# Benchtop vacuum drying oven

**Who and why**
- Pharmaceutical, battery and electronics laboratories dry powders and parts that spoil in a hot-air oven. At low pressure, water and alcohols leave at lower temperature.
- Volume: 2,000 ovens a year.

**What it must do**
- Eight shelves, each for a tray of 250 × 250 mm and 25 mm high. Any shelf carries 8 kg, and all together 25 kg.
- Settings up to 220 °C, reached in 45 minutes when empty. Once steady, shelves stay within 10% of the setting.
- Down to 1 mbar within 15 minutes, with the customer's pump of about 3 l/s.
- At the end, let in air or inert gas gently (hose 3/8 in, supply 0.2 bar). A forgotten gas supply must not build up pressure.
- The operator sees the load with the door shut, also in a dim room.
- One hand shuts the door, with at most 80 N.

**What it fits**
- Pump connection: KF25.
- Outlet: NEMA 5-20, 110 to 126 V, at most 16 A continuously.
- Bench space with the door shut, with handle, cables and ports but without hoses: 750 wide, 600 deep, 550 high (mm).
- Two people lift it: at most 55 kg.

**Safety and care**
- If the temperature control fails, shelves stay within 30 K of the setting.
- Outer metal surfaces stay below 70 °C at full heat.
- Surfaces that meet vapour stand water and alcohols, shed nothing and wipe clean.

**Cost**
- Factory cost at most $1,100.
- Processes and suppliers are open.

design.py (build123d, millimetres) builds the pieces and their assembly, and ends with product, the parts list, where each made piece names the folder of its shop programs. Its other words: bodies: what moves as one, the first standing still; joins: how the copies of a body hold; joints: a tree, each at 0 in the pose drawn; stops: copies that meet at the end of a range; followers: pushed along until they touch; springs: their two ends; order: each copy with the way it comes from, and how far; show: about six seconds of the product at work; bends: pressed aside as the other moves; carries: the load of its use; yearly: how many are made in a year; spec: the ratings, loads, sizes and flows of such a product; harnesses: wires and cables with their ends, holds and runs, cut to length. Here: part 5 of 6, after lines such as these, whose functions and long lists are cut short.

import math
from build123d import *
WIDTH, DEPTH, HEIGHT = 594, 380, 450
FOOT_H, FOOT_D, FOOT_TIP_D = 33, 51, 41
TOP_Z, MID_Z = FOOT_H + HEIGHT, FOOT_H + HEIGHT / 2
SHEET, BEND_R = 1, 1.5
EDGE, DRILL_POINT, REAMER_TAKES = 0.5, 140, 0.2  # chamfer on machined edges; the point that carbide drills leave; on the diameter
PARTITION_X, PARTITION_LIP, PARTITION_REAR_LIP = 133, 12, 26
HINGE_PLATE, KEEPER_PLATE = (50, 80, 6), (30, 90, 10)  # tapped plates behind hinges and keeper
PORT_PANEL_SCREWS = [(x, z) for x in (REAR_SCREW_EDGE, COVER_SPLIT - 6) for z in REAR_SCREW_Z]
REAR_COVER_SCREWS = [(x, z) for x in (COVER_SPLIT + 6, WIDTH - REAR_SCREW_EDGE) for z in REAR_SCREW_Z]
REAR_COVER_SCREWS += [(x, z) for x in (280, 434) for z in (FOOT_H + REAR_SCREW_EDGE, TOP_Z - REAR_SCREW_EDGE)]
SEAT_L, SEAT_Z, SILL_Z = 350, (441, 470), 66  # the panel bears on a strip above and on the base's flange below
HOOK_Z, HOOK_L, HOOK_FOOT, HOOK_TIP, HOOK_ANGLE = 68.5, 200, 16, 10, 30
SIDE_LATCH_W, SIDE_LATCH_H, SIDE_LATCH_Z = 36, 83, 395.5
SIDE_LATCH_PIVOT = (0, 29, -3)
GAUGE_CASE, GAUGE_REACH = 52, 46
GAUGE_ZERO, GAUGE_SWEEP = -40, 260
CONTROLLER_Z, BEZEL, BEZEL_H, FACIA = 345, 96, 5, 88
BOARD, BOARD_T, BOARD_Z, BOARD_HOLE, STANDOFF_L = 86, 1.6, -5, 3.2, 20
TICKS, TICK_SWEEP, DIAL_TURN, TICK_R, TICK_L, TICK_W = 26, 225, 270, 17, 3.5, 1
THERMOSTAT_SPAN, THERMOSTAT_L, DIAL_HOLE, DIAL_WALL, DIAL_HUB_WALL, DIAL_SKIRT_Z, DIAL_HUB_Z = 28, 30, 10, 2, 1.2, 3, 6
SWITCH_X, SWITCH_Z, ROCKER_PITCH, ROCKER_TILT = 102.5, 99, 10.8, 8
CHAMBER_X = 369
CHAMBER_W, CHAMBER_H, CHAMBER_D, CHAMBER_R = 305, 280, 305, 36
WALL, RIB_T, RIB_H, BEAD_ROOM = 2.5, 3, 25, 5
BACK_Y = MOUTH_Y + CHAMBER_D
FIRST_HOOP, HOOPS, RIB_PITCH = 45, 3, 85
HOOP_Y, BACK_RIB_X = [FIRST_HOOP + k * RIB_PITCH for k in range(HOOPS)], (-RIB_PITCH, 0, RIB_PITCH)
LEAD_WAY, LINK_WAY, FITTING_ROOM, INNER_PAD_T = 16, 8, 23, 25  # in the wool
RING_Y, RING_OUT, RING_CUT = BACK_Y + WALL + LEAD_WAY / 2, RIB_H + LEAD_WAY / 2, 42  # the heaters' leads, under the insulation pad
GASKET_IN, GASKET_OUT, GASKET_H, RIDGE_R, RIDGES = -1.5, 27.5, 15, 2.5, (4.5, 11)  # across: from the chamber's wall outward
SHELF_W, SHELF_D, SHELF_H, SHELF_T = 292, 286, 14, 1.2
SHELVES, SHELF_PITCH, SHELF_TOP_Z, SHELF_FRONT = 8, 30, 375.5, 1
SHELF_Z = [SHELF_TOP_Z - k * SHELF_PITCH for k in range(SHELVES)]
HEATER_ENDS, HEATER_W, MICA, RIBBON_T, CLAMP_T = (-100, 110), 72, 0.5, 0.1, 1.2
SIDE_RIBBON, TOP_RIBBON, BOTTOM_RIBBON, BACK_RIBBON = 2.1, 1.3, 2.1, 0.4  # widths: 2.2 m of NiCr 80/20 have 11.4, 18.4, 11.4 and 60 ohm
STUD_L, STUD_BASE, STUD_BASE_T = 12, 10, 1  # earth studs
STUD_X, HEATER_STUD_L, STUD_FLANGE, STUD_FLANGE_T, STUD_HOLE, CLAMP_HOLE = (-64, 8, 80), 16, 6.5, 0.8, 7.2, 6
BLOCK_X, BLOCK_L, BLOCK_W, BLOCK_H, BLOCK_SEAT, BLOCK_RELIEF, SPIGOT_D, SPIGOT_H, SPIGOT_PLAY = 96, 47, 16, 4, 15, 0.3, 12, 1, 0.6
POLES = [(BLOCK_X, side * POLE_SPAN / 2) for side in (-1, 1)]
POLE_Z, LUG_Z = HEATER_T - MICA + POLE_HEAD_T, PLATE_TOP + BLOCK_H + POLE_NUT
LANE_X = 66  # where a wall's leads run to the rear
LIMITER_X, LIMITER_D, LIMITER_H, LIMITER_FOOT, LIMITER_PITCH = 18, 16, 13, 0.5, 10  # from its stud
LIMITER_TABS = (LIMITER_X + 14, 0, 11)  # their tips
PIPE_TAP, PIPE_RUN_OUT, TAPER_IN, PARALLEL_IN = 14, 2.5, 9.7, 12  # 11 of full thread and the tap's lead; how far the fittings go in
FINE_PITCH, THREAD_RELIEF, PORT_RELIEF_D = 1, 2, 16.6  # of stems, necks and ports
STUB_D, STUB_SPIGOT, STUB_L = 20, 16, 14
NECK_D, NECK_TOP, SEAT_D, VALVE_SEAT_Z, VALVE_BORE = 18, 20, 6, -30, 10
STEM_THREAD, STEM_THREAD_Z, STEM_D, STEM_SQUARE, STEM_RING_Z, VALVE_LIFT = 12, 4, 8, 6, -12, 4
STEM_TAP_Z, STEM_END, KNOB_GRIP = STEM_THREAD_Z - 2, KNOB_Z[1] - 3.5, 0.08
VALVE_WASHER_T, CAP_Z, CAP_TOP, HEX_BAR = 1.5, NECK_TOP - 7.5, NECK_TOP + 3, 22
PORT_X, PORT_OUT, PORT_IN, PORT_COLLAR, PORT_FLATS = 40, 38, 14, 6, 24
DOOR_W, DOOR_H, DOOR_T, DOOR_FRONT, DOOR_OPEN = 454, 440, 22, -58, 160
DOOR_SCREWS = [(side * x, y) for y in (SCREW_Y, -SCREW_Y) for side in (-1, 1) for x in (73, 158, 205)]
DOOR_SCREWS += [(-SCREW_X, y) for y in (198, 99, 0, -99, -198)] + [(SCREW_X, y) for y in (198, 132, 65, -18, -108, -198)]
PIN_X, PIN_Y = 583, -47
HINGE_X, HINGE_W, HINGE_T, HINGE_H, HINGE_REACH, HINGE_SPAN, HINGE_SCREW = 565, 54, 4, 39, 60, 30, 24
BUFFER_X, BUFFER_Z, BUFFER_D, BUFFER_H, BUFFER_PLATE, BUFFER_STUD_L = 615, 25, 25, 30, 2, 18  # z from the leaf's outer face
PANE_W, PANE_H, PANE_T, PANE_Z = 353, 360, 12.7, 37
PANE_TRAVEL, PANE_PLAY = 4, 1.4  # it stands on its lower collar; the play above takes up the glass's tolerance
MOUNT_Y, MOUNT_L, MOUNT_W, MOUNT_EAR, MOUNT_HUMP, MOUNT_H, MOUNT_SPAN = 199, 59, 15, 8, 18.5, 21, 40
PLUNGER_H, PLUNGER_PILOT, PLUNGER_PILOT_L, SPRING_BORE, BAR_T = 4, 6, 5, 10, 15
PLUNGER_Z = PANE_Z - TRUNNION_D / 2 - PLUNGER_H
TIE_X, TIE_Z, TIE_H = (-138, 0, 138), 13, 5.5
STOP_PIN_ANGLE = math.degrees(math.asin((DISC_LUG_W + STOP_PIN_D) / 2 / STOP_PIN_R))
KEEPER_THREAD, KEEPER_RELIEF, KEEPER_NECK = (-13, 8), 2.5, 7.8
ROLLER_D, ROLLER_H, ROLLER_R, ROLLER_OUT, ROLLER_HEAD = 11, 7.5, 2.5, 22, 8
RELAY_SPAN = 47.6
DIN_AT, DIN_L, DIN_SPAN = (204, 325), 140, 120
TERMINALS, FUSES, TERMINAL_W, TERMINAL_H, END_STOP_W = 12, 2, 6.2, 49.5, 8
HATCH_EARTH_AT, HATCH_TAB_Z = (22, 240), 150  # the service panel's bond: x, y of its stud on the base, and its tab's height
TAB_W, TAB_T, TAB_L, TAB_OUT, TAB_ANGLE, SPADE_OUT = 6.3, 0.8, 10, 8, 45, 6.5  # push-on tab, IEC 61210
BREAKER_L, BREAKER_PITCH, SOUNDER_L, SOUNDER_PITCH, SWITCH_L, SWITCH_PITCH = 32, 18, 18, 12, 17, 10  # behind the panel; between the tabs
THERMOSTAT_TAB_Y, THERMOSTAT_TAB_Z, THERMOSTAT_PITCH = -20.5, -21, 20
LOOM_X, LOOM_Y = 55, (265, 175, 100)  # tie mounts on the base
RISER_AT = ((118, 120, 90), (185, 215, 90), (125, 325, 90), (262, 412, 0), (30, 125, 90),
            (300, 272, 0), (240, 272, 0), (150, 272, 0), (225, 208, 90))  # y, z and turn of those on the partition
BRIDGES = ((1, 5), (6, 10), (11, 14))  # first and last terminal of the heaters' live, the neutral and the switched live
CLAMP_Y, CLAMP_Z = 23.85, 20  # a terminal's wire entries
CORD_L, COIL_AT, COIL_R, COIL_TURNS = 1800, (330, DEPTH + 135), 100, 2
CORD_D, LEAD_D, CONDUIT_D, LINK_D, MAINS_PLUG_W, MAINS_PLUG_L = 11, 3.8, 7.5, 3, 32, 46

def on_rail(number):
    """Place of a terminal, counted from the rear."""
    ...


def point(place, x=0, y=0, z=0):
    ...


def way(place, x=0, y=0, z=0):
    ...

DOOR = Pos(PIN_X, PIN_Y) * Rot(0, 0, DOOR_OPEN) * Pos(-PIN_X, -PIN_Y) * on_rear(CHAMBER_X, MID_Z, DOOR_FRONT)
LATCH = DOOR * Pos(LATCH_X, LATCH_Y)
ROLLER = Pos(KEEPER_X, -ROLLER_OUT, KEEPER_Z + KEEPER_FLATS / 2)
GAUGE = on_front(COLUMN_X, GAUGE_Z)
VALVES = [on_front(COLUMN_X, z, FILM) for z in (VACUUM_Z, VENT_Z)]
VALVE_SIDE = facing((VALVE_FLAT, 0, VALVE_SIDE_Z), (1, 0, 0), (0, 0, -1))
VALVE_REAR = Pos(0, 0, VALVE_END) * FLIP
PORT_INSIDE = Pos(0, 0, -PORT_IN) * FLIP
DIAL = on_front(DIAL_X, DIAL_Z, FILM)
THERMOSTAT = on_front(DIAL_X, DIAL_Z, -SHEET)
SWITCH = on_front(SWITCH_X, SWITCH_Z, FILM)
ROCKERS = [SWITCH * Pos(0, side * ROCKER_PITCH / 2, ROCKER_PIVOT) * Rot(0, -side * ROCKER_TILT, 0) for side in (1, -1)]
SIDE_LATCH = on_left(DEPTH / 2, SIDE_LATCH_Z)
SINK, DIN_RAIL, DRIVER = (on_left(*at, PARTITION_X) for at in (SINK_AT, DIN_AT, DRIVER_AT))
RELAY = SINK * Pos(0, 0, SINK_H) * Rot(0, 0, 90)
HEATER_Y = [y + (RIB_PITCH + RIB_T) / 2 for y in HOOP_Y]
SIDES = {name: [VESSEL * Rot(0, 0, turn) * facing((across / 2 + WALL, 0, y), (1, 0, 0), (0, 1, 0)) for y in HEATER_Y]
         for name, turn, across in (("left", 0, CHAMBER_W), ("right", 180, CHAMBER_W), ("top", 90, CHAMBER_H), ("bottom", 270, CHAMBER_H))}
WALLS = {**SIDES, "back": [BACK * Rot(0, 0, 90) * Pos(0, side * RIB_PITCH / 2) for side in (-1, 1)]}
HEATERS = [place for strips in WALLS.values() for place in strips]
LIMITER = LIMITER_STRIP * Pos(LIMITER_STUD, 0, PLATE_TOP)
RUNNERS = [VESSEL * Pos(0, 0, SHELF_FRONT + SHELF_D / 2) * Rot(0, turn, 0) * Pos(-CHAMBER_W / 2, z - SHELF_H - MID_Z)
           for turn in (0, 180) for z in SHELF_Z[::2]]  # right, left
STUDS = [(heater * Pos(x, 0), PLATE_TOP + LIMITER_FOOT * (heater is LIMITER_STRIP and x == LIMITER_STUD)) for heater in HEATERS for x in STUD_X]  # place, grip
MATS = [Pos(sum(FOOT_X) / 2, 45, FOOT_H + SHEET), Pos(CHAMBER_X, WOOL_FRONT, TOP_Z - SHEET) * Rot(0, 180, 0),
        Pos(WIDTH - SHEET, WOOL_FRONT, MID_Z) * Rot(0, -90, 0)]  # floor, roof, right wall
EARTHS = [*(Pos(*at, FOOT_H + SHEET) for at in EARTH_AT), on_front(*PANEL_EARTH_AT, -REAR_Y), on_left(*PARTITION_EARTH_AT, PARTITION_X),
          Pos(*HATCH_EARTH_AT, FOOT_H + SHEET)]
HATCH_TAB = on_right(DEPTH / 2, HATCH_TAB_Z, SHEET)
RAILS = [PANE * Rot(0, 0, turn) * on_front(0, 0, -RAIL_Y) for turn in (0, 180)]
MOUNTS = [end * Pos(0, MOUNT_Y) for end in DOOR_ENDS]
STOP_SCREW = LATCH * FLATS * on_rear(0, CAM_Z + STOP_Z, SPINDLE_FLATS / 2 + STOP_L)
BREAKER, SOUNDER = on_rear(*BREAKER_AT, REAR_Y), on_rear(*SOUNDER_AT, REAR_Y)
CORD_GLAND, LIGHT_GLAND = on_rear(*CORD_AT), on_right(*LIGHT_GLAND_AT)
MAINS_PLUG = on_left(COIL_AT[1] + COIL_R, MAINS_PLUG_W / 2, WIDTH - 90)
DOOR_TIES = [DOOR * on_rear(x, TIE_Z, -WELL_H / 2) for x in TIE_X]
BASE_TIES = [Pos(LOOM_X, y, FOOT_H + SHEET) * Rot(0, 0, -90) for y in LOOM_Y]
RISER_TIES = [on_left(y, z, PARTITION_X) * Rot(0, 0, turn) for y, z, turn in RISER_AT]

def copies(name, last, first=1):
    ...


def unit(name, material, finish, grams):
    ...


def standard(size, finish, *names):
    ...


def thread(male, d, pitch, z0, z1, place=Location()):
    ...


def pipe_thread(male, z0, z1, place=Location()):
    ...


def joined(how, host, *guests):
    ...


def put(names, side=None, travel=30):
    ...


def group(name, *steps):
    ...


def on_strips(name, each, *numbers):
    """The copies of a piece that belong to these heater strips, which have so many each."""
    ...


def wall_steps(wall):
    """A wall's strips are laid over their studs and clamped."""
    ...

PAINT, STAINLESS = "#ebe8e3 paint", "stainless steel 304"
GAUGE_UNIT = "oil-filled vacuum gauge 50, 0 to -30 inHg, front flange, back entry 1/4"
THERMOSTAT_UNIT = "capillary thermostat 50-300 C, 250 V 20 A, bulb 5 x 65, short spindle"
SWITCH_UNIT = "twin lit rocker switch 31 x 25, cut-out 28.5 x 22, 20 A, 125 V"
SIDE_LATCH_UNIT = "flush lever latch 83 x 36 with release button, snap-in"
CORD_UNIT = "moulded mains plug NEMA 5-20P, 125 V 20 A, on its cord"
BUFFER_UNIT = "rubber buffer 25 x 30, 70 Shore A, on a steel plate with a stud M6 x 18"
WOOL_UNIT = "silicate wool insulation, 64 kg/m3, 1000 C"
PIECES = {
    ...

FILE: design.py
    **standard("ISO7045 M4x8", "zinc steel", "Thermostat screw", "Relay screw"),
    **standard("ISO7045 M4x16", "stainless", "Post screw"),
    **standard("ISO7045 M6x16", "zinc steel", "Foot screw"),
    **standard("ISO4762 M3x10", "stainless", "Stop screw"),
    **standard("ISO4762 M5x10", "stainless", "Latch screw"),
    **standard("ISO4762 M5x12", "stainless", "Cradle screw"),
    **standard("ISO4026 M3x3", "stainless", "Knob screw"),
    **standard("ISO7089 M5", "stainless", "Cradle washer"),
    **standard("ISO4762 M6x16", "stainless", "Hinge screw"),
    **standard("ISO4762 M6x20", "stainless", "Mount screw"),
    **standard("ISO7089 M4", "stainless", "Rail washer"),
    **standard("ISO7089 M6", "stainless", "Hinge washer", "Mount washer"),
    **standard("ISO7089 M10", "stainless", "Keeper washer"),
    **standard("ISO4032 M3", "stainless", "Pole nut", "Lug nut", "Block nut"),
    **standard("DIN137 M3", "stainless", "Block washer"),
    **standard("ISO4032 M4", "stainless", "Earth nut"),
    **standard("ISO4032 M5", "stainless", "Clamp nut"),
    **standard("ISO4032 M6", "stainless", "Buffer nut"),
    **standard("ISO4035 M10", "stainless", "Keeper nut"),
    **standard("CLINCH M4", "zinc steel", "Post nut"),
    **standard("CLINCH M6", "zinc steel", "Foot nut"),
    **standard("INSERT M3x4", "brass", "Bezel insert"),
    # Hardened, so that they clinch into sheet of 304
    "Block stud": {"bought": "STUD M3x10", "material": "hardened stainless steel A286", "finish": "stainless"},
    "Cradle nut": {"bought": "CLINCH M5", "material": "hardened stainless steel A286", "finish": "stainless"},
    "Stem ring": {"bought": "ORING 7x1.5", "material": "rubber FKM", "finish": "black rubber"},
    "Earth stud": unit("weld screw M4 x 12 with a 10 mm base, copper plated", "mild steel S235", "copper plated steel", 1.6),
    "Earth tab": unit("weld tab 6.3 x 0.8, bent 45 degrees, nickel-plated steel", "steel DC01", "nickel", 0.8),
    **dict.fromkeys(("Earth washer", "Rear cover washer"), unit("toothed lock washer M4, DIN 6798, stainless A2", STAINLESS, "stainless", 0.14)),
    "Wave washer": unit("wave spring, three turns crest to crest, 11.5 x 14.5 x 0.25, free 5.2, 80 N at 3.2", "stainless spring steel 301", "stainless", 0.4),
    "Latch washer": unit("thick washer M5, 5.3 x 12 x 2, stainless A2", STAINLESS, "stainless", 1.4),
    "Vessel earth stud": unit("weld screw M4 x 12 with a 10 mm base, stainless A2", STAINLESS, "stainless", 1.6),
    "Heater stud": unit("weld stud M5 x 16, ISO 13918 PT, stainless A2", STAINLESS, "stainless", 2.2),
    "Clamp washer": unit("conical spring washer M5, DIN 6796, 5.3 x 11 x 1.2, stainless", STAINLESS, "stainless", 0.7),
    "Mica washer": unit("mica washer 3.2 x 8 x 0.5", "mica sheet", "#b9ab8c plastic", 0.05),
    "Stub seal": unit("flat sealing ring DIN 7603 14 x 18 x 1.5, copper", "copper", "copper", 1.3),
    "Dial clip": {**unit("barbed knob clip for a 6 mm D-shaft, spring steel 0.25", "spring steel", "blackened steel", 0.3), "flexible": True},
    "Foot": unit("rubber foot 52 x 33 with steel washer, screw hole M6, 68 kg", "rubber", "black rubber", 62),
    "Door buffer": unit(BUFFER_UNIT, "rubber", "black rubber", 17),
    "Buffer stud": unit(BUFFER_UNIT, "zinc steel", "zinc steel", 11),
    "Handle plug": unit("nylon hole plug for a 15.9 mm (5/8 inch) hole, push-in", "pa66", "black plastic", 0.5),
    "Valve nut": unit("thin panel nut M18x1, hexagon 24, 4 thick, brass", "brass", "nickel", 8),
    "Port nut": unit("thin panel nut M18x1, hexagon 24, 4 thick, brass", "brass", "nickel", 8),
    "Breaker nut": unit("thin panel nut M12x1, hexagon 14, 2 thick, brass", "brass", "nickel", 1),
    "Standoff": unit("brass board spacer M3 x 20 with a 6 mm stud, hexagon 5.5", "brass", "brass", 4.4),
    "Hinge bush": unit("flanged composite bush 8 x 10 x 9.5, flange 15", "steel", "steel", 3),
    "Latch bush": unit("flanged composite bush 10 x 12 x 9, flange 18, tinned", "steel", "zinc steel", 3.5),
    "Side latch housing": unit(SIDE_LATCH_UNIT, "zinc", "chrome", 75),
    "Side latch lever": unit(SIDE_LATCH_UNIT, "zinc", "chrome", 28),
    **{name: {**unit(f"heating ribbon NiCr 80/20, {width} x {RIBBON_T}, 2.2 m long, {watts} W, one of {strips} in series on 110 V", "nichrome", "steel",
                     round(1.85 * width, 1)), "flexible": True}
       for name, width, watts, strips in (("Side heater", SIDE_RIBBON, 117, "three"), ("Top heater", TOP_RIBBON, 73, "three"),
                                          ("Bottom heater", BOTTOM_RIBBON, 117, "three"), ("Back heater", BACK_RIBBON, 50, "two"))},
    "Left insulation": unit(WOOL_UNIT + ", 690 x 285 x 76", "silicate wool", "white felt", 860),
    "Right insulation": unit(WOOL_UNIT + ", 660 x 285 x 76", "silicate wool", "white felt", 695),
    "Inner insulation pad": unit(WOOL_UNIT + ", 439 x 417 x 25", "silicate wool", "white felt", 180),
    "Insulation pad": unit(WOOL_UNIT + ", 439 x 417 x 55", "silicate wool", "white felt", 580),
    "Insulation mat": unit(WOOL_UNIT + ", 338 x 320 x 13", "silicate wool", "white felt", 90),
    "Tie wire": {**unit("soft stainless tying wire 1 mm", STAINLESS, "stainless", 10), "flexible": True},
    "Probe": unit("temperature probe Pt100, 6 x 100, G1/4, short neck, 400 C", "stainless steel", "stainless", 46),
    "Thermostat": unit(THERMOSTAT_UNIT, "zinc steel", "zinc steel", 65),
    "Thermostat spindle": unit(THERMOSTAT_UNIT, "zinc steel", "zinc steel", 6),
    "Thermostat capillary": {**unit(THERMOSTAT_UNIT, "copper", "copper", 9), "flexible": True},
    "Thermostat bulb": unit(THERMOSTAT_UNIT, "copper", "copper", 8),
    "Floor limiter": unit("ceramic bimetal disc thermostat, opens at 300 C and resets itself, 250 V 10 A, on a one-hole foot", "ceramic steatite",
                          "#efeadc plastic", 7),
    "Large elbow": unit("compression elbow, tube 10 x R1/4, stainless", "stainless steel 316", "stainless", 60),
    "Small elbow": unit("compression elbow, tube 6 x R1/4, stainless", "stainless steel 316", "stainless", 55),
    "Large connector": unit("compression fitting, tube 10 x R1/4 male, stainless", "stainless steel 316", "stainless", 43),
    "Small connector": unit("compression fitting, tube 6 x R1/4 male, stainless", "stainless steel 316", "stainless", 34),
    "Large wall connector": unit("compression fitting, tube 10 x G1/4 male, for a sealing ring, stainless", "stainless steel 316", "stainless", 48),
    "Small wall connector": unit("compression fitting, tube 6 x G1/4 male, for a sealing ring, stainless", "stainless steel 316", "stainless", 41),
    "Gauge connector": unit("compression fitting, tube 6 x Rp1/4 female, stainless", "stainless steel 316", "stainless", 47),
    "Gauge case": unit(GAUGE_UNIT, "stainless steel", "chrome", 150),
    "Gauge dial": unit(GAUGE_UNIT, "aluminium", "white paint", 2.4),
    "Gauge pointer": unit(GAUGE_UNIT, "aluminium", "black paint", 0.15),
    "Gauge window": unit(GAUGE_UNIT, "pc", "clear", 4.3),
    "Display": unit("segment LCD, two lines of four digits, 4 x 18 segments at 3.3 V, blue LED backlight 20 mA, 66 x 46", "glass", "#0f35d6 plastic", 28),
    "Switch housing": unit(SWITCH_UNIT, "pa66", "black plastic", 11),
    "Power rocker": unit(SWITCH_UNIT, "pc", "#17a583 plastic", 1.3),
    "Light rocker": unit(SWITCH_UNIT, "pc", "#17a583 plastic", 1.3),
    "Relay": unit("solid state relay 25 A, 24 to 380 V AC, control 3 to 32 V DC", "white plastic, potted", "white plastic", 103),
    "Terminal rail": unit("top-hat rail 35 x 7.5, 140 long", "zinc steel", "zinc steel", 48),
    "Terminal": unit("rail terminal 4 mm2 32 A", "PA6-GF30 V0", "light grey plastic", 8.7),
    "Fuse terminal": unit("rail fuse terminal 4 mm2, with a 5 x 20 fuse T1A 250 V in a pull-out carrier", "PA6-GF30 V0", "black plastic", 14),
    "End stop": unit("screw end clamp for 35 mm rail", "PA6-GF30 V0", "grey plastic", 9),
    "Long bridge": unit("plug-in terminal bridge, 5 ways, pitch 6.2, 32 A", "copper", "red plastic", 4),
    "Short bridge": unit("plug-in terminal bridge, 4 ways, pitch 6.2, 32 A", "copper", "red plastic", 3.2),
    "Mains plug": unit(CORD_UNIT, "PVC", "black plastic", 29),
    "Mains blade": unit(CORD_UNIT, "brass", "nickel", 1.3),
    "Mains earth pin": unit(CORD_UNIT, "brass", "nickel", 2.5),
    "LED driver": unit("LED supply 110 V to 12 V, 12 W, with screw terminals", "white plastic, potted", "white plastic", 90),
    "Breaker": unit("thermal circuit breaker 20 A 250 V, push to reset, neck M12x1", "PA6-GF30 V0", "black plastic", 20),
    "Sounder": unit("panel piezo buzzer 12 V 10 mA, 85 dB, with its own oscillator, nose M20 x 1.5, 2.8 mm tabs", "ABS V0", "black plastic", 12),
    "Sounder nut": unit("locknut M20 x 1.5, nylon", "pa6", "black plastic", 2),
    "Partition grommet": unit("silicone grommet for a 20 mm hole, 20 x 15, 1 mm panel", "silicone", "black rubber", 1),
    **dict.fromkeys(("Door grommet", "Light grommet", "Probe grommet"),
                    unit("silicone grommet for a 10 mm hole, 10 x 7, 1 mm panel", "silicone", "black rubber", 0.4)),
    "Cord gland": unit("nylon dome gland M20 x 1.5, closed on an 11 mm cord", "pa6", "black plastic", 13),
    "Cord gland nut": unit("gland locknut M20 x 1.5, nylon", "pa6", "black plastic", 2),
    "Light gland": unit("nylon dome gland M16 x 1.5, for 4.5 to 10 mm, closed on a 7.5 mm conduit", "pa6", "black plastic", 6.5),
    "Light gland nut": unit("gland locknut M16 x 1.5, nylon", "pa6", "black plastic", 1.3),
    "Light socket": unit("circular panel socket M12 x 1 with a two-hole flange, 2 contacts, 125 V, 5 A", "zinc alloy, nickel plated", "nickel", 7),
    "Light plug": unit("angled circular plug M12 x 1, 2 contacts, 125 V, 5 A, saddle clamp for 6 to 8 mm", "zinc alloy, nickel plated", "nickel", 19),
    "LED boot": unit("glue-lined heat-shrink sleeve 12 / 4, 43 long", "polyolefin", "black plastic", 1),
    "Tie mount": unit("adhesive cable tie mount 19 x 12.5", "pa66", "white plastic", 0.7),
    "Sealing pane": unit("toughened glass 353 x 360 x 12.7, ground edges", "glass", "clear", 4030),
    "Outer pane": unit("toughened glass 330 x 310 x 4", "glass", "clear", 1020),
}

THREADS = {
    "Hinge plate": [thread(False, 6, 1, 0, HINGE_PLATE[2], Pos(side * HINGE_SPAN / 2, HINGE_SCREW - SHEET)) for side in (-1, 1)],
    "Keeper plate": [thread(False, 10, 1.5, 0, KEEPER_PLATE[2])],
    "Keeper": [thread(True, 10, 1.5, *KEEPER_THREAD)],
    "Mount bar": [thread(False, 6, 1, 0, -BAR_T, Pos(side * MOUNT_SPAN / 2, 0)) for side in (-1, 1)],
    "Wall stub": [pipe_thread(False, STUB_L, -WALL)],
    "Valve body": [thread(True, NECK_D, FINE_PITCH, EDGE, NECK_TOP), thread(False, STEM_THREAD, FINE_PITCH, NECK_TOP, STEM_TAP_Z),
                   pipe_thread(False, 0, -PIPE_TAP, VALVE_REAR), pipe_thread(False, 0, -PIPE_TAP, VALVE_SIDE)],
    **dict.fromkeys(("Vacuum stem", "Vent needle"), [thread(True, STEM_THREAD, FINE_PITCH, STEM_THREAD_Z, NECK_TOP - VALVE_LIFT)]),
    "Valve cap": [thread(False, NECK_D, FINE_PITCH, CAP_Z, NECK_TOP - THREAD_RELIEF)],
    **dict.fromkeys(("Vacuum port", "Vent port"), [thread(True, NECK_D, FINE_PITCH, -THREAD_RELIEF, -PORT_IN), pipe_thread(False, 0, -PIPE_TAP, PORT_INSIDE)]),
    **dict.fromkeys(("Valve nut", "Port nut"), [thread(False, NECK_D, FINE_PITCH, 0, 4)]),
    **dict.fromkeys(("Large connector", "Small connector"), [pipe_thread(True, 0, -TAPER_IN)]),
    **dict.fromkeys(("Large elbow", "Small elbow"), [pipe_thread(True, 2, -TAPER_IN)]),
    "Gauge connector": [pipe_thread(False, -10, 0)],
    "Gauge case": [pipe_thread(True, 12 - GAUGE_REACH, -GAUGE_REACH)],
    **dict.fromkeys(("Probe", "Large wall connector", "Small wall connector"), [pipe_thread(True, 0, -PARALLEL_IN)]),
    **dict.fromkeys(("Earth stud", "Vessel earth stud"), [thread(True, 4, 0.7, STUD_BASE_T, STUD_L)]),
    "Heater stud": [thread(True, 5, 0.8, STUD_FLANGE_T, HEATER_STUD_L)],
    "Buffer stud": [thread(True, 6, 1, 0, -BUFFER_STUD_L)],
    "Standoff": [thread(True, 3, 0.5, 0, -6), thread(False, 3, 0.5, STANDOFF_L, STANDOFF_L - 7)],
    "Thermostat": [thread(False, 4, 0.7, 0, -6.5, Pos(side * THERMOSTAT_SPAN / 2, 0)) for side in (-1, 1)],
    "Breaker": [thread(True, 12, 1, 0, 9)],
    "Breaker nut": [thread(False, 12, 1, 0, 2)],
    "Light socket": [thread(True, 12, 1, 2, 8.5)],
    "Light plug": [thread(False, 12, 1, 3.5, 8)],
    "Cord gland": [thread(True, 20, 1.5, 0, -8)],
    "Sounder": [thread(True, 20, 1.5, 0, 8.5)],
    **dict.fromkeys(("Cord gland nut", "Sounder nut"), [thread(False, 20, 1.5, 0, 6)]),
    "Light gland": [thread(True, 16, 1.5, 0, -8)],
    "Light gland nut": [thread(False, 16, 1.5, 0, 5)],
}

LEFT, RIGHT, FRONT, BEHIND, BELOW, ABOVE = [-1, 0, 0], [1, 0, 0], [0, -1, 0], [0, 1, 0], [0, 0, -1], [0, 0, 1]
DOOR_INSIDE, DOOR_OUTSIDE, DOOR_FREE, DOOR_HINGE = way(DOOR, z=1), way(DOOR, z=-1), way(DOOR, x=1), way(DOOR, x=-1)
HEATER_NAMES = [*copies("Side heater", 2 * HOOPS), *copies("Top heater", HOOPS), *copies("Bottom heater", HOOPS), *copies("Back heater", 2)]
STRIPS = {wall: range(k * HOOPS + 1, k * HOOPS + len(strips) + 1) for k, (wall, strips) in enumerate(WALLS.items())}  # the numbers of each wall's strips
WALL_STUDS = {wall: on_strips("Heater stud", len(STUD_X), *numbers) for wall, numbers in STRIPS.items()}
CRADLE_NAMES = [f"{side} cradle-{k}" for k in (1, 2) for side in ("Left", "Right")]
TERMINAL_NAMES = [*copies("Terminal", TERMINALS), *copies("Fuse terminal", FUSES)]
VALVE_PARTS = [("vacuum valve", "Vacuum stem-1", "Vacuum knob-1", "Large"), ("vent valve", "Vent needle-1", "Vent knob-1", "Small")]
VALVE_OPEN = 360 * VALVE_LIFT
LATCH_TURN = round(360 - 2 * STOP_PIN_ANGLE)
PANE_SEATED = round(DOOR_FRONT + PANE_Z + PANE_T / 2 + GASKET_H + RIDGE_R, 2)  # latched, the pane gives way so far
GASKET_SINK = 2.1  # vacuum draws it back so far, into the gasket
DIAL_HIGHEST = 90 - TICK_SWEEP / 2  # the last tick, 300 C, stands at the index
SHELF_HOME = SHELF_FRONT + SHELF_D - BACK_Y
BASE_STUDS = [*copies("Earth stud", 2), "Earth stud-5"]
RISER_MOUNTS = copies("Tie mount", len(DOOR_TIES + BASE_TIES + RISER_TIES), len(DOOR_TIES + BASE_TIES) + 1)

BODIES = {
    "frame": ["Shell-1"],
    "door": ["Door pan-1", "Latch sleeve-1", "Stop pin-1", "Glazing tape-1", "Outer pane-1", "Inner panel-1", "Door grommet-1", "Light socket-1",
             *copies("Socket screw", 2), "Light plug-1", "Post nut-1", "Stop post-1", "Post screw-1", *copies("Door screw", len(DOOR_SCREWS)),
             *copies("Tie mount", 3), *copies("Mount washer", 4), *copies("Mount screw", 4),
             *[copy for name in ("Hinge socket", "Hinge bush", "Well sill", "Well side", "Mount bar", "LED carrier", "LED strip", "LED boot",
                                 "Glass mount", "Pane spring", "Latch bush", "Door lip", "Stop plate") for copy in copies(name, 2)]],
    "pane": ["Sealing pane-1", *copies("Rail pad", 4), *[copy for name in ("Glass rail", "Rail liner", "Trunnion") for copy in copies(name, 2)]],
    **{f"plunger {k}": [f"Plunger-{k}"] for k in (1, 2)},
    "latch": ["Latch spindle-1", "Handle-1", "Handle plug-1", "Stop disc-1", "Wave washer-1", "Latch cam-1", "Stop screw-1",
              *copies("Latch washer", 2), *copies("Latch screw", 2)],
    "roller": ["Keeper roller-1"],
    **{name: [stem, knob, f"Stem ring-{k}", f"Knob bush-{k}", f"Knob screw-{k}"] for k, (name, stem, knob, _) in enumerate(VALVE_PARTS, 1)},
    "dial": ["Thermostat spindle-1", "Dial-1", "Dial clip-1"],
    "power rocker": ["Power rocker-1"],
    "light rocker": ["Light rocker-1"],
    "pointer": ["Gauge pointer-1"],
    "side latch": ["Side latch lever-1"],
    **{f"shelf {k}": [f"Shelf-{k}"] for k in range(1, SHELVES + 1)},
}


def joint(name, kind, on, at, axis, **more):
    return {"name": name, "type": kind, "on": on, "moves": name, "at": at, "axis": axis, **more}


JOINTS = [
    joint("door", "hinge", "frame", [PIN_X, PIN_Y, MID_Z], ABOVE, range=[-DOOR_OPEN, 180 - DOOR_OPEN], after={"latch": 90}, holds_by="hand"),
    joint("latch", "hinge", "door", point(LATCH, z=DOOR_T / 2), DOOR_OUTSIDE, range=[0, LATCH_TURN], holds_by=["Wave washer-1", "Latch bush-2"]),
    joint("pane", "turn-slide", "door", point(DOOR, z=PANE_Z), DOOR_OUTSIDE, about=ABOVE, range={"slide": [0, PANE_TRAVEL], "turn": [-1, 1]}),
    *[joint(f"plunger {k}", "slide", "door", point(place, z=PLUNGER_Z + PLUNGER_H / 2), DOOR_OUTSIDE, range=[0, PANE_TRAVEL])
      for k, place in enumerate(MOUNTS, 1)],
    joint("roller", "hinge", "frame", point(ROLLER, z=ROLLER_H / 2), ABOVE),
    *[joint(name, "screw", "frame", point(place), FRONT, pitch=FINE_PITCH, range=[0, VALVE_OPEN]) for (name, *_), place in zip(VALVE_PARTS, VALVES)],
    joint("dial", "hinge", "frame", point(DIAL), FRONT, range=[DIAL_HIGHEST, DIAL_HIGHEST + DIAL_TURN], holds_by=["Thermostat spindle-1", "Thermostat-1"]),
    joint("power rocker", "hinge", "frame", point(ROCKERS[0]), ABOVE, range=[0, 2 * ROCKER_TILT], holds_by=["Power rocker-1", "Switch housing-1"]),
    joint("light rocker", "hinge", "frame", point(ROCKERS[1]), BELOW, range=[0, 2 * ROCKER_TILT], holds_by=["Light rocker-1", "Switch housing-1"]),
    joint("pointer", "hinge", "frame", point(GAUGE, z=4), FRONT, range=[0, GAUGE_SWEEP], holds_by="load"),
    joint("side latch", "hinge", "frame", point(SIDE_LATCH, *SIDE_LATCH_PIVOT), BEHIND, range=[0, 50],
          holds_by=["Side latch lever-1", "Side latch housing-1"]),
    *[joint(f"shelf {k}", "slide", "frame", [CHAMBER_X, SHELF_D / 2, z - SHELF_H], FRONT, range=[SHELF_HOME, CHAMBER_D], comes_out=True)
      for k, z in enumerate(SHELF_Z, 1)],
]

JOINS = [
    # Cabinet and door: sheet is spot-welded to sheet; the top's seam, the door's lips, and plates, bars and sleeves are TIG-welded, and ground where they show
    *joined("weld", "Shell-1", "Top-1", "Base-1", "Partition-1", "Panel seat-1", "Keeper plate-1", *copies("Hinge plate", 2)),
    *joined("weld", "Base-1", "Partition-1", *copies("Base channel", 2)),
    *joined("weld", "Partition-1", "Top-1"),
    *joined("weld", "Side panel-1", "Panel hook-1", "Earth tab-1"),
    *joined("weld", "Door pan-1", "Latch sleeve-1", *copies("Hinge socket", 2), *copies("Stop plate", 2), *copies("Door lip", 2)),
    *joined("weld", "Inner panel-1", *copies("Well sill", 2), *copies("Well side", 2), *copies("Mount bar", 2)),
    ["Stop pin-1", "Latch sleeve-1", "weld"], ["Hinge plate-1", "Base-1", "weld"], ["Hinge plate-2", "Top-1", "weld"],
    # TIG: vacuum-tight all round for back, stubs, mouth flange and both ends of the pocket; stitched for hoops, ribs, cradles, guides, probe block, and
    # along both sides of the pocket and of each runner, which leaves the gaps behind them vented; a plug at each trunnion
    *joined("weld", "Vessel shell-1", "Vessel back-1", "Mouth flange-1", "Probe block-1", *copies("Hoop half", 2 * HOOPS), *copies("Runner", len(RUNNERS))),
    *joined("weld", "Vessel shell-1", *copies("Wall guide", len(RUNNERS))),
    *[[f"Runner guide-{k}", runner, "weld"] for k, runner in enumerate(copies("Runner", len(RUNNERS)), 1)],
    *joined("weld", "Vessel back-1", *copies("Back rib", len(BACK_RIB_X)), *copies("Wall stub", 4)),
    *[[f"Hoop half-{k}", f"Hoop half-{k + 1}", "weld"] for k in range(1, 2 * HOOPS, 2)],
    *joined("weld", "Hoop half-2", "Left cradle-1", "Right cradle-1"),
    *joined("weld", f"Hoop half-{2 * HOOPS}", "Left cradle-2", "Right cradle-2"),
    *joined("weld", "Bulb pocket-1", "Pocket plug-1", "Vessel back-1", "Vessel shell-1"),
    *[[f"Trunnion-{k}", f"Glass rail-{k}", "weld"] for k in (1, 2)],
    # TIG with 309L filler round each pin's end, in the leaf's outer face; ground flush before the hinge is polished and chromed
    ["Hinge pin-1", "Lower hinge-1", "weld"], ["Hinge pin-2", "Upper hinge-1", "weld"],
    # Spot welds
    *[[pole, heater, "weld"] for k, heater in enumerate(HEATER_NAMES, 1) for pole in on_strips("Heater pole", 2, k)],
    # The heaters' studs are welded by capacitor discharge, the earth studs by their projections
    *joined("weld", "Vessel shell-1", *[stud for wall in SIDES for stud in WALL_STUDS[wall]]),
    *joined("weld", "Vessel back-1", *WALL_STUDS["back"], "Vessel earth stud-1"),
    *joined("weld", "Base-1", *BASE_STUDS),
    *joined("weld", "Port panel-1", "Earth stud-3"),
    *joined("weld", "Partition-1", "Earth stud-4"),
    *[[heater, f"Heater card-{k}", "linked"] for k, heater in enumerate(HEATER_NAMES, 1)],
    # Clinch nuts and studs: the sheet flows into a groove of their shank
    *[[f"Block stud-{k}", plate, "press"] for k, plate in enumerate(copies("Clamp plate", len(HEATERS)), 1)],
    *joined("press", "Base-1", *copies("Foot nut", 4)),
    *[[f"Cradle nut-{k}", name, "press"] for k, name in enumerate(CRADLE_NAMES, 1)],
    *joined("press", "Inner panel-1", "Post nut-1"),
    # Knurled, and pressed in hot: the plastic flows into the knurl
    *joined("press", "Controller bezel-1", *copies("Bezel insert", 4)),
    *[[f"Knob bush-{k}", knob, "press"] for k, (_, _, knob, _) in enumerate(VALVE_PARTS, 1)],
    # In reamed holes
    *joined("press", "Latch sleeve-1", *copies("Latch bush", 2)),
    *[[f"Hinge bush-{k}", f"Hinge socket-{k}", "press"] for k in (1, 2)],
    *[[f"Valve seat-{k}", f"Valve body-{k}", "press"] for k in (1, 2)],
    ["Roller pin-1", "Keeper-1", "press"],
    ["Gasket-1", "Mouth flange-1", "press"],  # stretched on by hand, and its heel tucked into the cabinet's opening
    ["Dial clip-1", "Dial-1", "press"], ["Handle plug-1", "Handle-1", "press"],  # they hold by barbs
    ["Dial clip-1", "Thermostat spindle-1", "clamp"],
    ["Thermostat bulb-1", "Bulb pocket-1", "rests"],  # its capillary, bent over under the insulation, keeps it home
    # Each fitting's nut swages a ferrule on the tube, and can be undone. The hot wall's fittings seal on copper rings; only the cool
    # taper threads in the control bay have PTFE tape
    *joined("crimp", "Vacuum tube-1", "Large wall connector-1", "Large elbow-1"),
    *joined("crimp", "Pump tube-1", *copies("Large connector", 2)),
    *joined("crimp", "Vent tube-1", "Small wall connector-1", "Small elbow-1"),
    *joined("crimp", "Gas tube-1", *copies("Small connector", 2)),
    *joined("crimp", "Gauge tube-1", "Small wall connector-2", "Gauge connector-1"),
    ["Switch housing-1", "Shell-1", "snap"], ["Side latch housing-1", "Side panel-1", "snap"],
    *joined("clamp", "Terminal rail-1", *copies("End stop", 2)),
    # The bridges' sprung pins plug into the terminals' bars
    *[[bridge, terminal, "press"] for bridge, (first, last) in zip((*copies("Long bridge", 2), "Short bridge-1"), BRIDGES)
      for terminal in TERMINAL_NAMES[first - 1:last]],
    ["Display-1", "Display board-1", "solder"],
    *[[wire, wrap, "tie"] for wire in copies("Tie wire", 2) for wrap in ("Left insulation-1", "Right insulation-1")],
    *[[mat, wall, "glue"] for mat, wall in zip(copies("Insulation mat", 3), ("Base-1", "Top-1", "Shell-1"))],
    *[[f"Cradle pad-{k}", name, "glue"] for k, name in enumerate(CRADLE_NAMES, 1)],  # silicone adhesive for 300 C
    *[[f"Door buffer-{k}", f"Buffer stud-{k}", "glue"] for k in (1, 2)],  # bonded by the buffer's maker
    # Thread locker, which a key or spanner undoes
    *joined("glue", "Latch spindle-1", *copies("Latch screw", 2)), ["Stop screw-1", "Latch cam-1", "glue"],
    *[[f"Valve cap-{k}", f"Valve body-{k}", "glue"] for k in (1, 2)],
    *joined("glue", "Shell-1", "Overlay-1", "Caution label-1", "Case pad-1"),
    ["Warning label-1", "Side panel-1", "glue"], ["Controller facia-1", "Controller bezel-1", "glue"],
    *joined("glue", "Glazing tape-1", "Door pan-1", "Outer pane-1"),
    *joined("glue", "Outer pane-1", *copies("LED carrier", 2)),
    *joined("glue", "Well sill-2", *copies("Tie mount", 3)),
    *joined("glue", "Base-1", *copies("Tie mount", 6, 4)),
    *joined("glue", "Partition-1", *RISER_MOUNTS),
    *joined("glue", "Sealing pane-1", *copies("Rail liner", 2)),
    *joined("glue", "Glass rail-1", *copies("Rail pad", 2)), *joined("glue", "Glass rail-2", *copies("Rail pad", 4, 3)),
    *[[f"{guest}-{k}", f"{host}-{k}", "glue"] for k in (1, 2)
      for guest, host in (("Rail liner", "Glass rail"), ("LED strip", "LED carrier"), ("LED boot", "LED strip"))],
]

ORDER = [
    put("Base-1"),
    put([*copies("Foot nut", 4), *BASE_STUDS], ABOVE),
    put(copies("Base channel", 2), ABOVE, 60),
    group("shell", put("Shell-1"), put(["Keeper plate-1", *copies("Hinge plate", 2)], BEHIND), put("Panel seat-1", RIGHT)),
    put("@shell", ABOVE, 60),
    group("partition", put("Partition-1"), put("Earth stud-4", LEFT)),
    put("@partition", ABOVE, HEIGHT + 10),
    put("Top-1", ABOVE),  # the welded cabinet is now coated, with its threads and earth studs masked
    put(copies("Foot", 4), BELOW), put(copies("Foot screw", 4), BELOW, 50), put(copies("Locating screw", 2), ABOVE),
    put(["Overlay-1", "Caution label-1"], FRONT),
    put("Light gland-1", RIGHT), put("Light gland nut-1", LEFT),
    put(copies("Tie mount", 6, 4), ABOVE), put(RISER_MOUNTS, LEFT), put(["Light grommet-1", "Probe grommet-1"], LEFT),
    *[{**put(f"Insulation mat-{k}"), "path": [way(place, z=40), [0, DEPTH, 0]]} for k, place in enumerate(MATS, 1)],

    group("vessel",
          put("Vessel shell-1"),
          *[step for k, place in enumerate(RUNNERS, 1) for step in (
              group(f"runner {k}", put(f"Runner-{k}"), put(f"Runner guide-{k}", way(place, x=1))), put(f"@runner {k}", FRONT, CHAMBER_D))],
          put(copies("Wall guide", len(RUNNERS)), FRONT, CHAMBER_D),
          group("back", put("Vessel back-1"), put([*copies("Wall stub", 4), *copies("Back rib", len(BACK_RIB_X))], BEHIND)),
          put("@back", BEHIND),
          put("Probe block-1", FRONT, CHAMBER_D),  # on a mandrel in the probe's stub
          group("pocket", put("Bulb pocket-1"), put("Pocket plug-1", FRONT)), put("@pocket", FRONT, CHAMBER_D),
          put("Mouth flange-1", FRONT),
          put(copies("Hoop half", 2 * HOOPS)[::2], ABOVE, 160), put(copies("Hoop half", 2 * HOOPS)[1::2], BELOW, 160),
          *[step for k, name in enumerate(CRADLE_NAMES, 1) for step in (
              group(f"cradle {k}", put(name), put(f"Cradle nut-{k}", ABOVE)), put(f"@cradle {k}", BELOW))],
          *[put(WALL_STUDS[wall], way(strips[0], z=1)) for wall, strips in WALLS.items()],
          put("Vessel earth stud-1", BEHIND),  # the mouth is now levelled on a plate, within 1, and the bare vessel passivated and leak-tested
          put(copies("Cradle pad", 4), BELOW),
          *[step for wall in WALLS for step in wall_steps(wall)],
          *[put(on_strips("Lug nut", 2, *STRIPS[wall]), way(strips[0], z=1)) for wall, strips in WALLS.items()],
          put("Earth washer-6", BEHIND), put("Earth nut-6", BEHIND),
          put(copies("Stub seal", 4), BEHIND), put(["Large wall connector-1", *copies("Small wall connector", 2), "Probe-1"], BEHIND, 110),
          put("Left insulation-1", LEFT, 260), put("Right insulation-1", RIGHT, 260), {**put(copies("Tie wire", 2)), "in_place": "tied"}),
    put("@vessel", BEHIND, DEPTH + 20),
    put(copies("Cradle washer", 4), BELOW), put(copies("Cradle screw", 4), BELOW),
    put("Gasket-1", FRONT), put("Partition grommet-1", LEFT),

    put(["Gauge case-1", "Gauge dial-1", "Gauge pointer-1", "Gauge window-1"], FRONT, 60),
    put(copies("Gauge screw", 3), FRONT), put("Gauge connector-1", BEHIND),
    group("controller",
          put("Controller bezel-1"), put("Controller facia-1", FRONT), put([*copies("Bezel insert", 4), "Keypad-1"], BEHIND),
          group("display", put("Display board-1"), put("Display-1", FRONT)), put("@display", BEHIND),
          put(copies("Standoff", 4), BEHIND), put("Power board-1", BEHIND), put(copies("Standoff", 8, 5), BEHIND)),
    put("Case pad-1", BEHIND), put("@controller", FRONT, 60), put("Controller case-1", BEHIND, 60), put(copies("Case screw", 4), BEHIND),

    put(["Thermostat-1", "Thermostat spindle-1"], BEHIND), put("Thermostat bulb-1", BEHIND, 110), {**put("Thermostat capillary-1"), "in_place": "threaded"},
    put("Dial ring-1", FRONT), put(copies("Thermostat screw", 2), FRONT),
    group("dial", put("Dial-1"), put("Dial clip-1", BEHIND)), put("@dial", FRONT),
    put(["Switch housing-1", "Power rocker-1", "Light rocker-1"], FRONT),
    *[step for k, (name, stem, knob, size) in enumerate(VALVE_PARTS, 1) for step in (
        group(f"{name} stem", put(stem), put(f"Stem ring-{k}", BEHIND)),
        group(f"{name} body", put(f"Valve body-{k}"), put(f"Valve seat-{k}", FRONT, 60), put(f"{size} elbow-1", RIGHT), put(f"{size} connector-1", BEHIND)),
        put(f"@{name} body", BEHIND), put(f"Valve washer-{k}", FRONT), put(f"Valve nut-{k}", FRONT),
        put(f"@{name} stem", FRONT, 60), put(f"Valve cap-{k}", FRONT),
        group(f"{name} knob", put(knob), put(f"Knob bush-{k}", BEHIND)), put(f"@{name} knob", FRONT), put(f"Knob screw-{k}", RIGHT))],
    group("relay", put("Heat sink-1"), put("Relay-1", LEFT), put(copies("Relay screw", 2), LEFT)),
    group("terminals", put("Terminal rail-1"), *[put(name, FRONT, DIN_L) for name in ("End stop-1", *TERMINAL_NAMES, "End stop-2")]),
    {**put("@relay"), "path": [[-30, 0, 0], [0, 0, 15], [-110, 0, 0]]},
    put("@terminals", LEFT, 140), put(["LED driver-1", *copies("Rail washer", 2)], LEFT, 140),
    put([*copies("Sink screw", 4), *copies("Rail screw", 2), *copies("Driver screw", 2)], LEFT, 150),
    put([*copies("Long bridge", 2), "Short bridge-1"], LEFT, 140),

    put("Inner insulation pad-1", BEHIND, 90),
    put(["Vacuum tube-1", "Vent tube-1", "Gauge tube-1", "Pump tube-1", "Gas tube-1"], BEHIND, DEPTH),
    group("ports",
          put("Port panel-1"), put("Earth stud-3", FRONT), put(["Vacuum port-1", "Vent port-1", "Cord gland-1"], BEHIND),
          put([*copies("Port nut", 2), "Cord gland nut-1", "Breaker-1", "Sounder-1"], FRONT), put(["Breaker nut-1", "Sounder nut-1"], BEHIND),
          put(["Large connector-2", "Small connector-2"], FRONT)),
    put("@ports", BEHIND, 60), put(copies("Port panel screw", len(PORT_PANEL_SCREWS)), BEHIND),
    put(["Mains plug-1", *copies("Mains blade", 2), "Mains earth pin-1"], ABOVE),
    *[{**put(f"{name}-{k}"), "path": [way(place, z=45), [-120, 0, 0]]} for k, place in enumerate(EARTHS, 1) for name in ("Earth washer", "Earth nut")],
    put("Insulation pad-1", BEHIND, 90),
    put("Rear cover-1", BEHIND), *[put(copies(name, len(REAR_COVER_SCREWS)), BEHIND) for name in ("Rear cover washer", "Rear cover screw")],

    group("keeper", put("Keeper-1"), put("Keeper roller-1", ABOVE), put("Roller pin-1", ABOVE), put("Keeper nut-1", BEHIND), put("Keeper washer-1", BEHIND)),
    put("@keeper", FRONT),
    group("door",
          put("Door pan-1"), group("sleeve", put("Latch sleeve-1"), put("Stop pin-1", ABOVE)), put("@sleeve", DOOR_INSIDE),
          *[{**put(f"{name}-{k}"), "path": [way(DOOR, 25, up), way(DOOR, z=30)]} for name in ("Hinge socket", "Stop plate") for k, up in ((1, 25), (2, -25))],
          put(copies("Door lip", 2), DOOR_INSIDE),  # the welded pan is now reamed and coated
          put("Hinge bush-1", BELOW), put("Hinge bush-2", ABOVE), put("Latch bush-1", DOOR_OUTSIDE),
          put("Light socket-1", DOOR_HINGE), put(copies("Socket screw", 2), DOOR_HINGE),
          put("Glazing tape-1", DOOR_INSIDE), put("Outer pane-1", DOOR_INSIDE),
          group("inner panel",
                put("Inner panel-1"), put([*copies("Well sill", 2), *copies("Mount bar", 2), "Post nut-1"], DOOR_OUTSIDE),
                put(copies("Well side", 2), DOOR_OUTSIDE), put("Door grommet-1", DOOR_FREE), put(copies("Tie mount", 3), ABOVE)),
          put("@inner panel", DOOR_INSIDE), put(copies("Door screw", len(DOOR_SCREWS)), DOOR_INSIDE),
          *[step for k in (1, 2) for step in (
              group(f"light {k}", put(f"LED carrier-{k}"), put(f"LED strip-{k}", DOOR_INSIDE)),
              put(f"@light {k}", DOOR_INSIDE))],
          {**put(copies("LED boot", 2)), "path": [[0, 0, -15], way(DOOR, z=40)]},  # threaded on the wires first; slid up and shrunk once these are soldered
          put(["Latch bush-2", "Stop post-1"], DOOR_INSIDE), put("Post screw-1", DOOR_INSIDE),
          group("handle", put("Latch spindle-1"),
                *[put(name, DOOR_OUTSIDE) for name in ("Stop disc-1", "Handle-1", "Latch washer-1", "Latch screw-1", "Handle plug-1")]),
          put("@handle", DOOR_OUTSIDE, 60), put("Wave washer-1", DOOR_INSIDE),
          put("Latch cam-1", DOOR_INSIDE), put("Latch washer-2", DOOR_INSIDE), put("Latch screw-2", DOOR_INSIDE), put("Stop screw-1", way(STOP_SCREW, z=1)),
          put(copies("Pane spring", 2), DOOR_INSIDE), put(copies("Plunger", 2), DOOR_INSIDE),
          group("pane", put("Sealing pane-1"), *[step for k, side in ((1, ABOVE), (2, BELOW)) for step in (
              group(f"rail {k}", put(f"Glass rail-{k}"), put(f"Trunnion-{k}", side), put(copies("Rail pad", 2 * k, 2 * k - 1), way(RAILS[k - 1], z=1))),
              put(f"Rail liner-{k}", side), put(f"@rail {k}", side), put(f"Glass mount-{k}", side))]),
          put("@pane", DOOR_INSIDE), put(copies("Mount washer", 4), DOOR_INSIDE), put(copies("Mount screw", 4), DOOR_INSIDE)),
    *[group(name.lower(), put(f"{name}-1"), put(f"Hinge pin-{k}", side), put([f"Door buffer-{k}", f"Buffer stud-{k}"], FRONT), put(f"Buffer nut-{k}", BEHIND))
      for k, name, side in ((1, "Lower hinge", ABOVE), (2, "Upper hinge", BELOW))],
    put("@lower hinge", FRONT), put(copies("Hinge washer", 2), FRONT), put(copies("Hinge screw", 2), FRONT),
    put("@door", ABOVE, 20),
    put("@upper hinge", ABOVE, 50), put(copies("Hinge washer", 4, 3), FRONT, 18), {**put(copies("Hinge screw", 4, 3)), "path": [[0, -18, 0], [-70, 0, 0]]},
    put("Light plug-1", DOOR_HINGE, 15),

    group("side panel", put("Side panel-1"), put(["Panel hook-1", "Earth tab-1"], RIGHT), put("Warning label-1", LEFT)),
    {**put("@side panel"), "turn": {"at": [0, 0, SILL_Z - 6.5], "axis": FRONT, "angle": 3}, "path": [[0, 0, 9], [-40, 0, 0]]},
    {**put(["Side latch housing-1", "Side latch lever-1"]), "turn": {"at": point(SIDE_LATCH, y=SIDE_LATCH_H / 2), "axis": BEHIND, "angle": 14},
     "path": [[0, 0, -14], [-30, 0, 0]]},
    put("Side panel screw-1", LEFT),
    put(copies("Shelf", SHELVES), FRONT, CHAMBER_D + 10),
]


def end(on, by, place, at, out, **more):
    """End of a harness, with at, out, row and pins given in the frame of place."""
    if "row" in more:
        more["row"] = way(place, *more["row"])
    if "pins" in more:
        more["pins"] = {pin: point(place, *spot) for pin, spot in more["pins"].items()}
    return {"on": on, "by": by, "at": point(place, *at), "out": way(place, *out), **more}


def earth_end(number, out, **more):
    """Ring terminal on an earth stud of the cabinet."""
    return end(f"Earth stud-{number}", "ring M4", EARTHS[number - 1], (0, 0, STUD_BASE_T), out, row=(0, 0, 1), **more)


def rail_end(side, *numbers):
    """Ferrules in the upper (1) or lower (-1) entries of these terminals."""
    middle = round(sum(numbers) / len(numbers))
    return end(TERMINAL_NAMES[middle - 1], "ferrule", on_rail(middle), (0, side * CLAMP_Y, CLAMP_Z), (0, side, 0),
               pins={str(k): ((k - middle) * TERMINAL_W, side * CLAMP_Y, CLAMP_Z) for k in numbers})


def dressed(*via):
    """Heater leads, in glass-fibre sleeving and bent by hand."""
    return {"via": list(via), "dressed": True, "cover": "white sleeve"}


def pole_end(strip, pole, out):
    """Nickel ring lug on the first (0) or second (1) pole of a heater strip."""
    return end(on_strips("Heater pole", 2, strip)[pole], "ring M3", HEATERS[strip - 1], (*POLES[pole], LUG_Z), out, row=(0, 0, 1))


def limiter_end(side):
    return end("Floor limiter-1", "weld", LIMITER * Pos(*LIMITER_TABS), (0, side * LIMITER_PITCH / 2, 0), (1, 0, 0))


def heater_link(strip, length, over):
    """Joins a strip to the next of its wall, in an arch over the stiffener between them."""
    arch = [point(HEATERS[strip - 1], BLOCK_X, RIB_PITCH / 2 + side * LINK_WAY, over + LINK_WAY / 2) for side in (-1, 1)]
    return {"name": f"Heater link {strip}", "after": LAST_CLAMPED,
            "ends": {"this": pole_end(strip, 1, (0, 1, 0)), "next": pole_end(strip + 1, 0, (0, -1, 0))},
            "runs": [{"via": ["this", length, *arch, "next"], "dressed": True}],
            "wires": [[f"Link {strip}", "this.1", "next.1", "AWG18 white mica", next(HEATER_AMPS[wall] for wall in WALLS if strip in STRIPS[wall])]]}


def taped(side, x, z, along):
    """Glass cloth tape holds the heaters' leads on the blanket's rear edge."""
    return {"by": "tape", "on": f"{side} insulation-1", "at": [x, BACK_Y + WALL + 3, z], "along": along, "after": "Tie wire-1"}


def tied(number, bundle):
    place = (DOOR_TIES + BASE_TIES + RISER_TIES)[number - 1]
    return {"tie": f"Tie mount-{number}", "at": point(place, z=TIE_H + bundle / 2), "along": way(place, x=1)}


LINK_NETS = ["+12V", "GND", "RELAY-", "CS", "SCK", "MOSI", "MISO", "ALARM-"]
PROBE_LEADS = {"FORCE": "red", "SENSE": "red", "RETURN": "white"}
HEATER_AMPS = {"left": 3.7, "right": 3.7, "top": 2.3, "bottom": 3.7, "back": 1}  # cold, on 126 V
HEAT_AMPS, MAINS_AMPS = 14.4, 14.7
NEUTRAL_L = {**dict.fromkeys(SIDES, 37), "bottom": 46}
LAST_CLAMPED = f"Clamp nut-{len(STUDS)}"
OVER_HOOPS = {wall: [point(place, LANE_X, RIB_PITCH / 2 - LEAD_WAY, RING_OUT) for place in strips[:-1]] for wall, strips in SIDES.items()}
BEHIND_WRAP = {wall: point(strips[-1], LANE_X, RING_Y - HEATER_Y[-1], RING_OUT - WALL) for wall, strips in SIDES.items()}
CORD_COIL = [point(Pos(*COIL_AT) * Rot(0, 0, turn), y=COIL_R, z=(CORD_D + 1) * (0.5 + turn / 360)) for turn in range(45, 360 * COIL_TURNS + 1, 45)]
SWITCH_TABS = {f"{rocker}{k + 2}": (SWITCH_PITCH * k, side * ROCKER_PITCH / 2, -SWITCH_L - SPADE_OUT)
               for rocker, side in (("P", 1), ("L", -1)) for k in (-1, 0, 1)}

# Supply: 110 V, 12.6 A, by 1.8 m of 3 x AWG12 cord. An outlet of 120 V + 5% drives 14.7 A, under four fifths of the 20 A for which plug, breaker,
#   rocker and thermostat are rated; the wires are listed with that. The cord's earth core has the most slack, so that it lets go last, and a
#   stud of its own on the base. Wires bond the port panel, the service panel and the vessel; toothed washers bond the rear cover.
# Heat: cord, 20 A breaker, power rocker, terminals 11-12, over-temperature thermostat, solid state relay, terminals 1-5,
#   five walls' heaters (1380 W), terminals 6-10, cord. Silicone AWG14 to the terminals, mica-insulated AWG18 (450 C) with nickel lugs to each wall
#   and from strip to strip. The thermostat's bulb lies in the chamber, on the wall that the probe reads. The floor has a side wall's watts and
#   no shelf to feed: a limiter in its neutral holds it back during a warm-up.
# Light: 1 A fuse in terminal 14, light rocker, LED supply; 12 V 0.3 A by the door lead and its plug to both strips. The supply
#   isolates them from the mains, so that the door needs no earth. Between the panes, wires and link are of silicone (180 C).
# Control: a 1 A fuse in terminal 13 feeds the controller (0.1 A), which reads the three-wire Pt100 and drives the relay and the
#   alarm's sounder, each with about 10 mA from 12 V. A ribbon takes 12 V and the converter's serial bus from the power board to the display
#   board, and both outputs back.
HARNESSES = [
    {"name": "Mains", "after": "Mains plug-1",
     "ends": {"plug": end("Mains plug-1", "mould", MAINS_PLUG, (0, 0, MAINS_PLUG_L), (0, 0, 1)),
              "jacket": {"by": "strip", "at": point(CORD_GLAND, z=-25), "along": FRONT},
              "earth": earth_end(1, (-1, 0, 0)),
              "breaker": end("Breaker-1", "spade 6.3", BREAKER, (0, 0, -BREAKER_L - SPADE_OUT), (0, 0, -1), row=(1, 0, 0), pitch=BREAKER_PITCH),
              "switch": end("Switch housing-1", "spade 6.3", SWITCH, (0, 0, -SWITCH_L - SPADE_OUT), (0, 0, -1), pins=SWITCH_TABS),
              "thermostat": end("Thermostat-1", "spade 6.3", THERMOSTAT, (0, THERMOSTAT_TAB_Y - SPADE_OUT, THERMOSTAT_TAB_Z), (0, -1, 0),
                                row=(1, 0, 0), pitch=THERMOSTAT_PITCH),
              "relay": end("Relay-1", "ferrule", RELAY, (-RELAY_SPAN / 2 - 4, 0, 16.5), (-1, 0, 0), row=(0, 1, 0), pitch=25.4),
              "rail": rail_end(-1, *range(5, 13)),
              "spur": rail_end(1, 13, 14),
              "controller": {"board": "Power board-1", "ref": "J1", "fitted_in_place": True},
              "supply": end("LED driver-1", "ferrule", DRIVER, (-40, 0, 14), (-1, 0, 0), row=(0, 1, 0), pitch=7.5)},
     "holds": {"gland": {"by": "Cord gland-1", "at": point(CORD_GLAND, z=9.5), "along": FRONT},
               **{f"t{k}": tied(k, 10) for k in range(4, 9)}, "t9": tied(9, 4),
               "branch": {"at": [PARTITION_X - 9, RISER_AT[2][0], CONTROLLER_Z + 5], "along": ABOVE},
               **{name: {"at": [LOOM_X, y, FOOT_H + 12], "along": FRONT} for name, y in (("fork", 235), ("tee", 125))}},
     "runs": [["plug", CORD_L, *CORD_COIL, "gland", 34.5, "jacket"],
              ["jacket", 148, "earth"], {"via": ["jacket", 100, "t4"], "cover": "sleeve"}, ["breaker", 133, "t4"],
              ["t4", 30.5, "fork", 61, "t5", 51, "tee", 26, "t6", 108, "switch"], ["t6", 90, "thermostat"], ["fork", 75, "relay"],
              ["tee", 125, "t7", 125, "t8", 90, "rail"], ["supply", 70, "t8"], ["t8", 135, "t9", 26, "branch", 120, [115, 150, 395], "spur"],
              ["branch", 110, "controller"]],
     "cables": [{"kind": "3x3.3 mains cable", "d": CORD_D, "from": "plug", "to": "jacket",
                 "cores": [["L", "1", "1", "black", MAINS_AMPS], ["N", "2", "2", "white", MAINS_AMPS], ["PE", "3", "3", "green-yellow", 0]]}],
     "wires": [["PE", "jacket.3", "earth.1", "AWG12 green-yellow flex"],
               ["L", "jacket.1", "breaker.1", "AWG12 black flex", MAINS_AMPS], ["N", "jacket.2", "rail.6", "AWG12 white flex", MAINS_AMPS],
               ["L fused", "breaker.2", "switch.P1", "AWG14 black silicone", MAINS_AMPS], ["L on", "switch.P2", "rail.12", "AWG14 black silicone", MAINS_AMPS],
               ["L on", "rail.11", "thermostat.1", "AWG14 black silicone", HEAT_AMPS], ["L safe", "thermostat.2", "relay.1", "AWG14 red silicone", HEAT_AMPS],
               ["Heat", "relay.2", "rail.5", "AWG14 red silicone", HEAT_AMPS],
               ["L lamp", "spur.14", "switch.L1", "AWG18 black", 0.2], ["L light", "switch.L2", "supply.1", "AWG18 brown", 0.2],
               ["N", "supply.2", "rail.8", "AWG18 white", 0.2],
               ["N", "switch.P3", "rail.7", "AWG18 white", 0.01], ["N", "switch.L3", "rail.9", "AWG18 white", 0.01],
               ["L control", "spur.13", "controller.1", "AWG18 black", 0.1], ["N", "controller.2", "rail.10", "AWG18 white", 0.1]]},
    {"name": "Panel bond", "after": "Mains plug-1",
     "ends": {"base": earth_end(2, (0.5, 1, 0)), "panel": earth_end(3, (0.5, -1, 0))},
     "runs": [["base", 130, "panel"]],
     "wires": [["PE", "base.1", "panel.1", "AWG14 green-yellow silicone"]]},
    {"name": "Service panel bond", "after": "Mains plug-1",
     "ends": {"base": earth_end(5, (0, -1, 0)),
              "panel": end("Earth tab-1", "spade 6.3", HATCH_TAB * Rot(-TAB_ANGLE, 0, 0), (0, 2 - TAB_L, TAB_T / 2), (0, -1, 0), row=(1, 0, 0))},
     "runs": [["base", 145, [HATCH_EARTH_AT[0], DEPTH / 2 - 35, HOOK_Z], "panel"]],
     "wires": [["PE", "base.1", "panel.1", "AWG14 green-yellow silicone"]]},
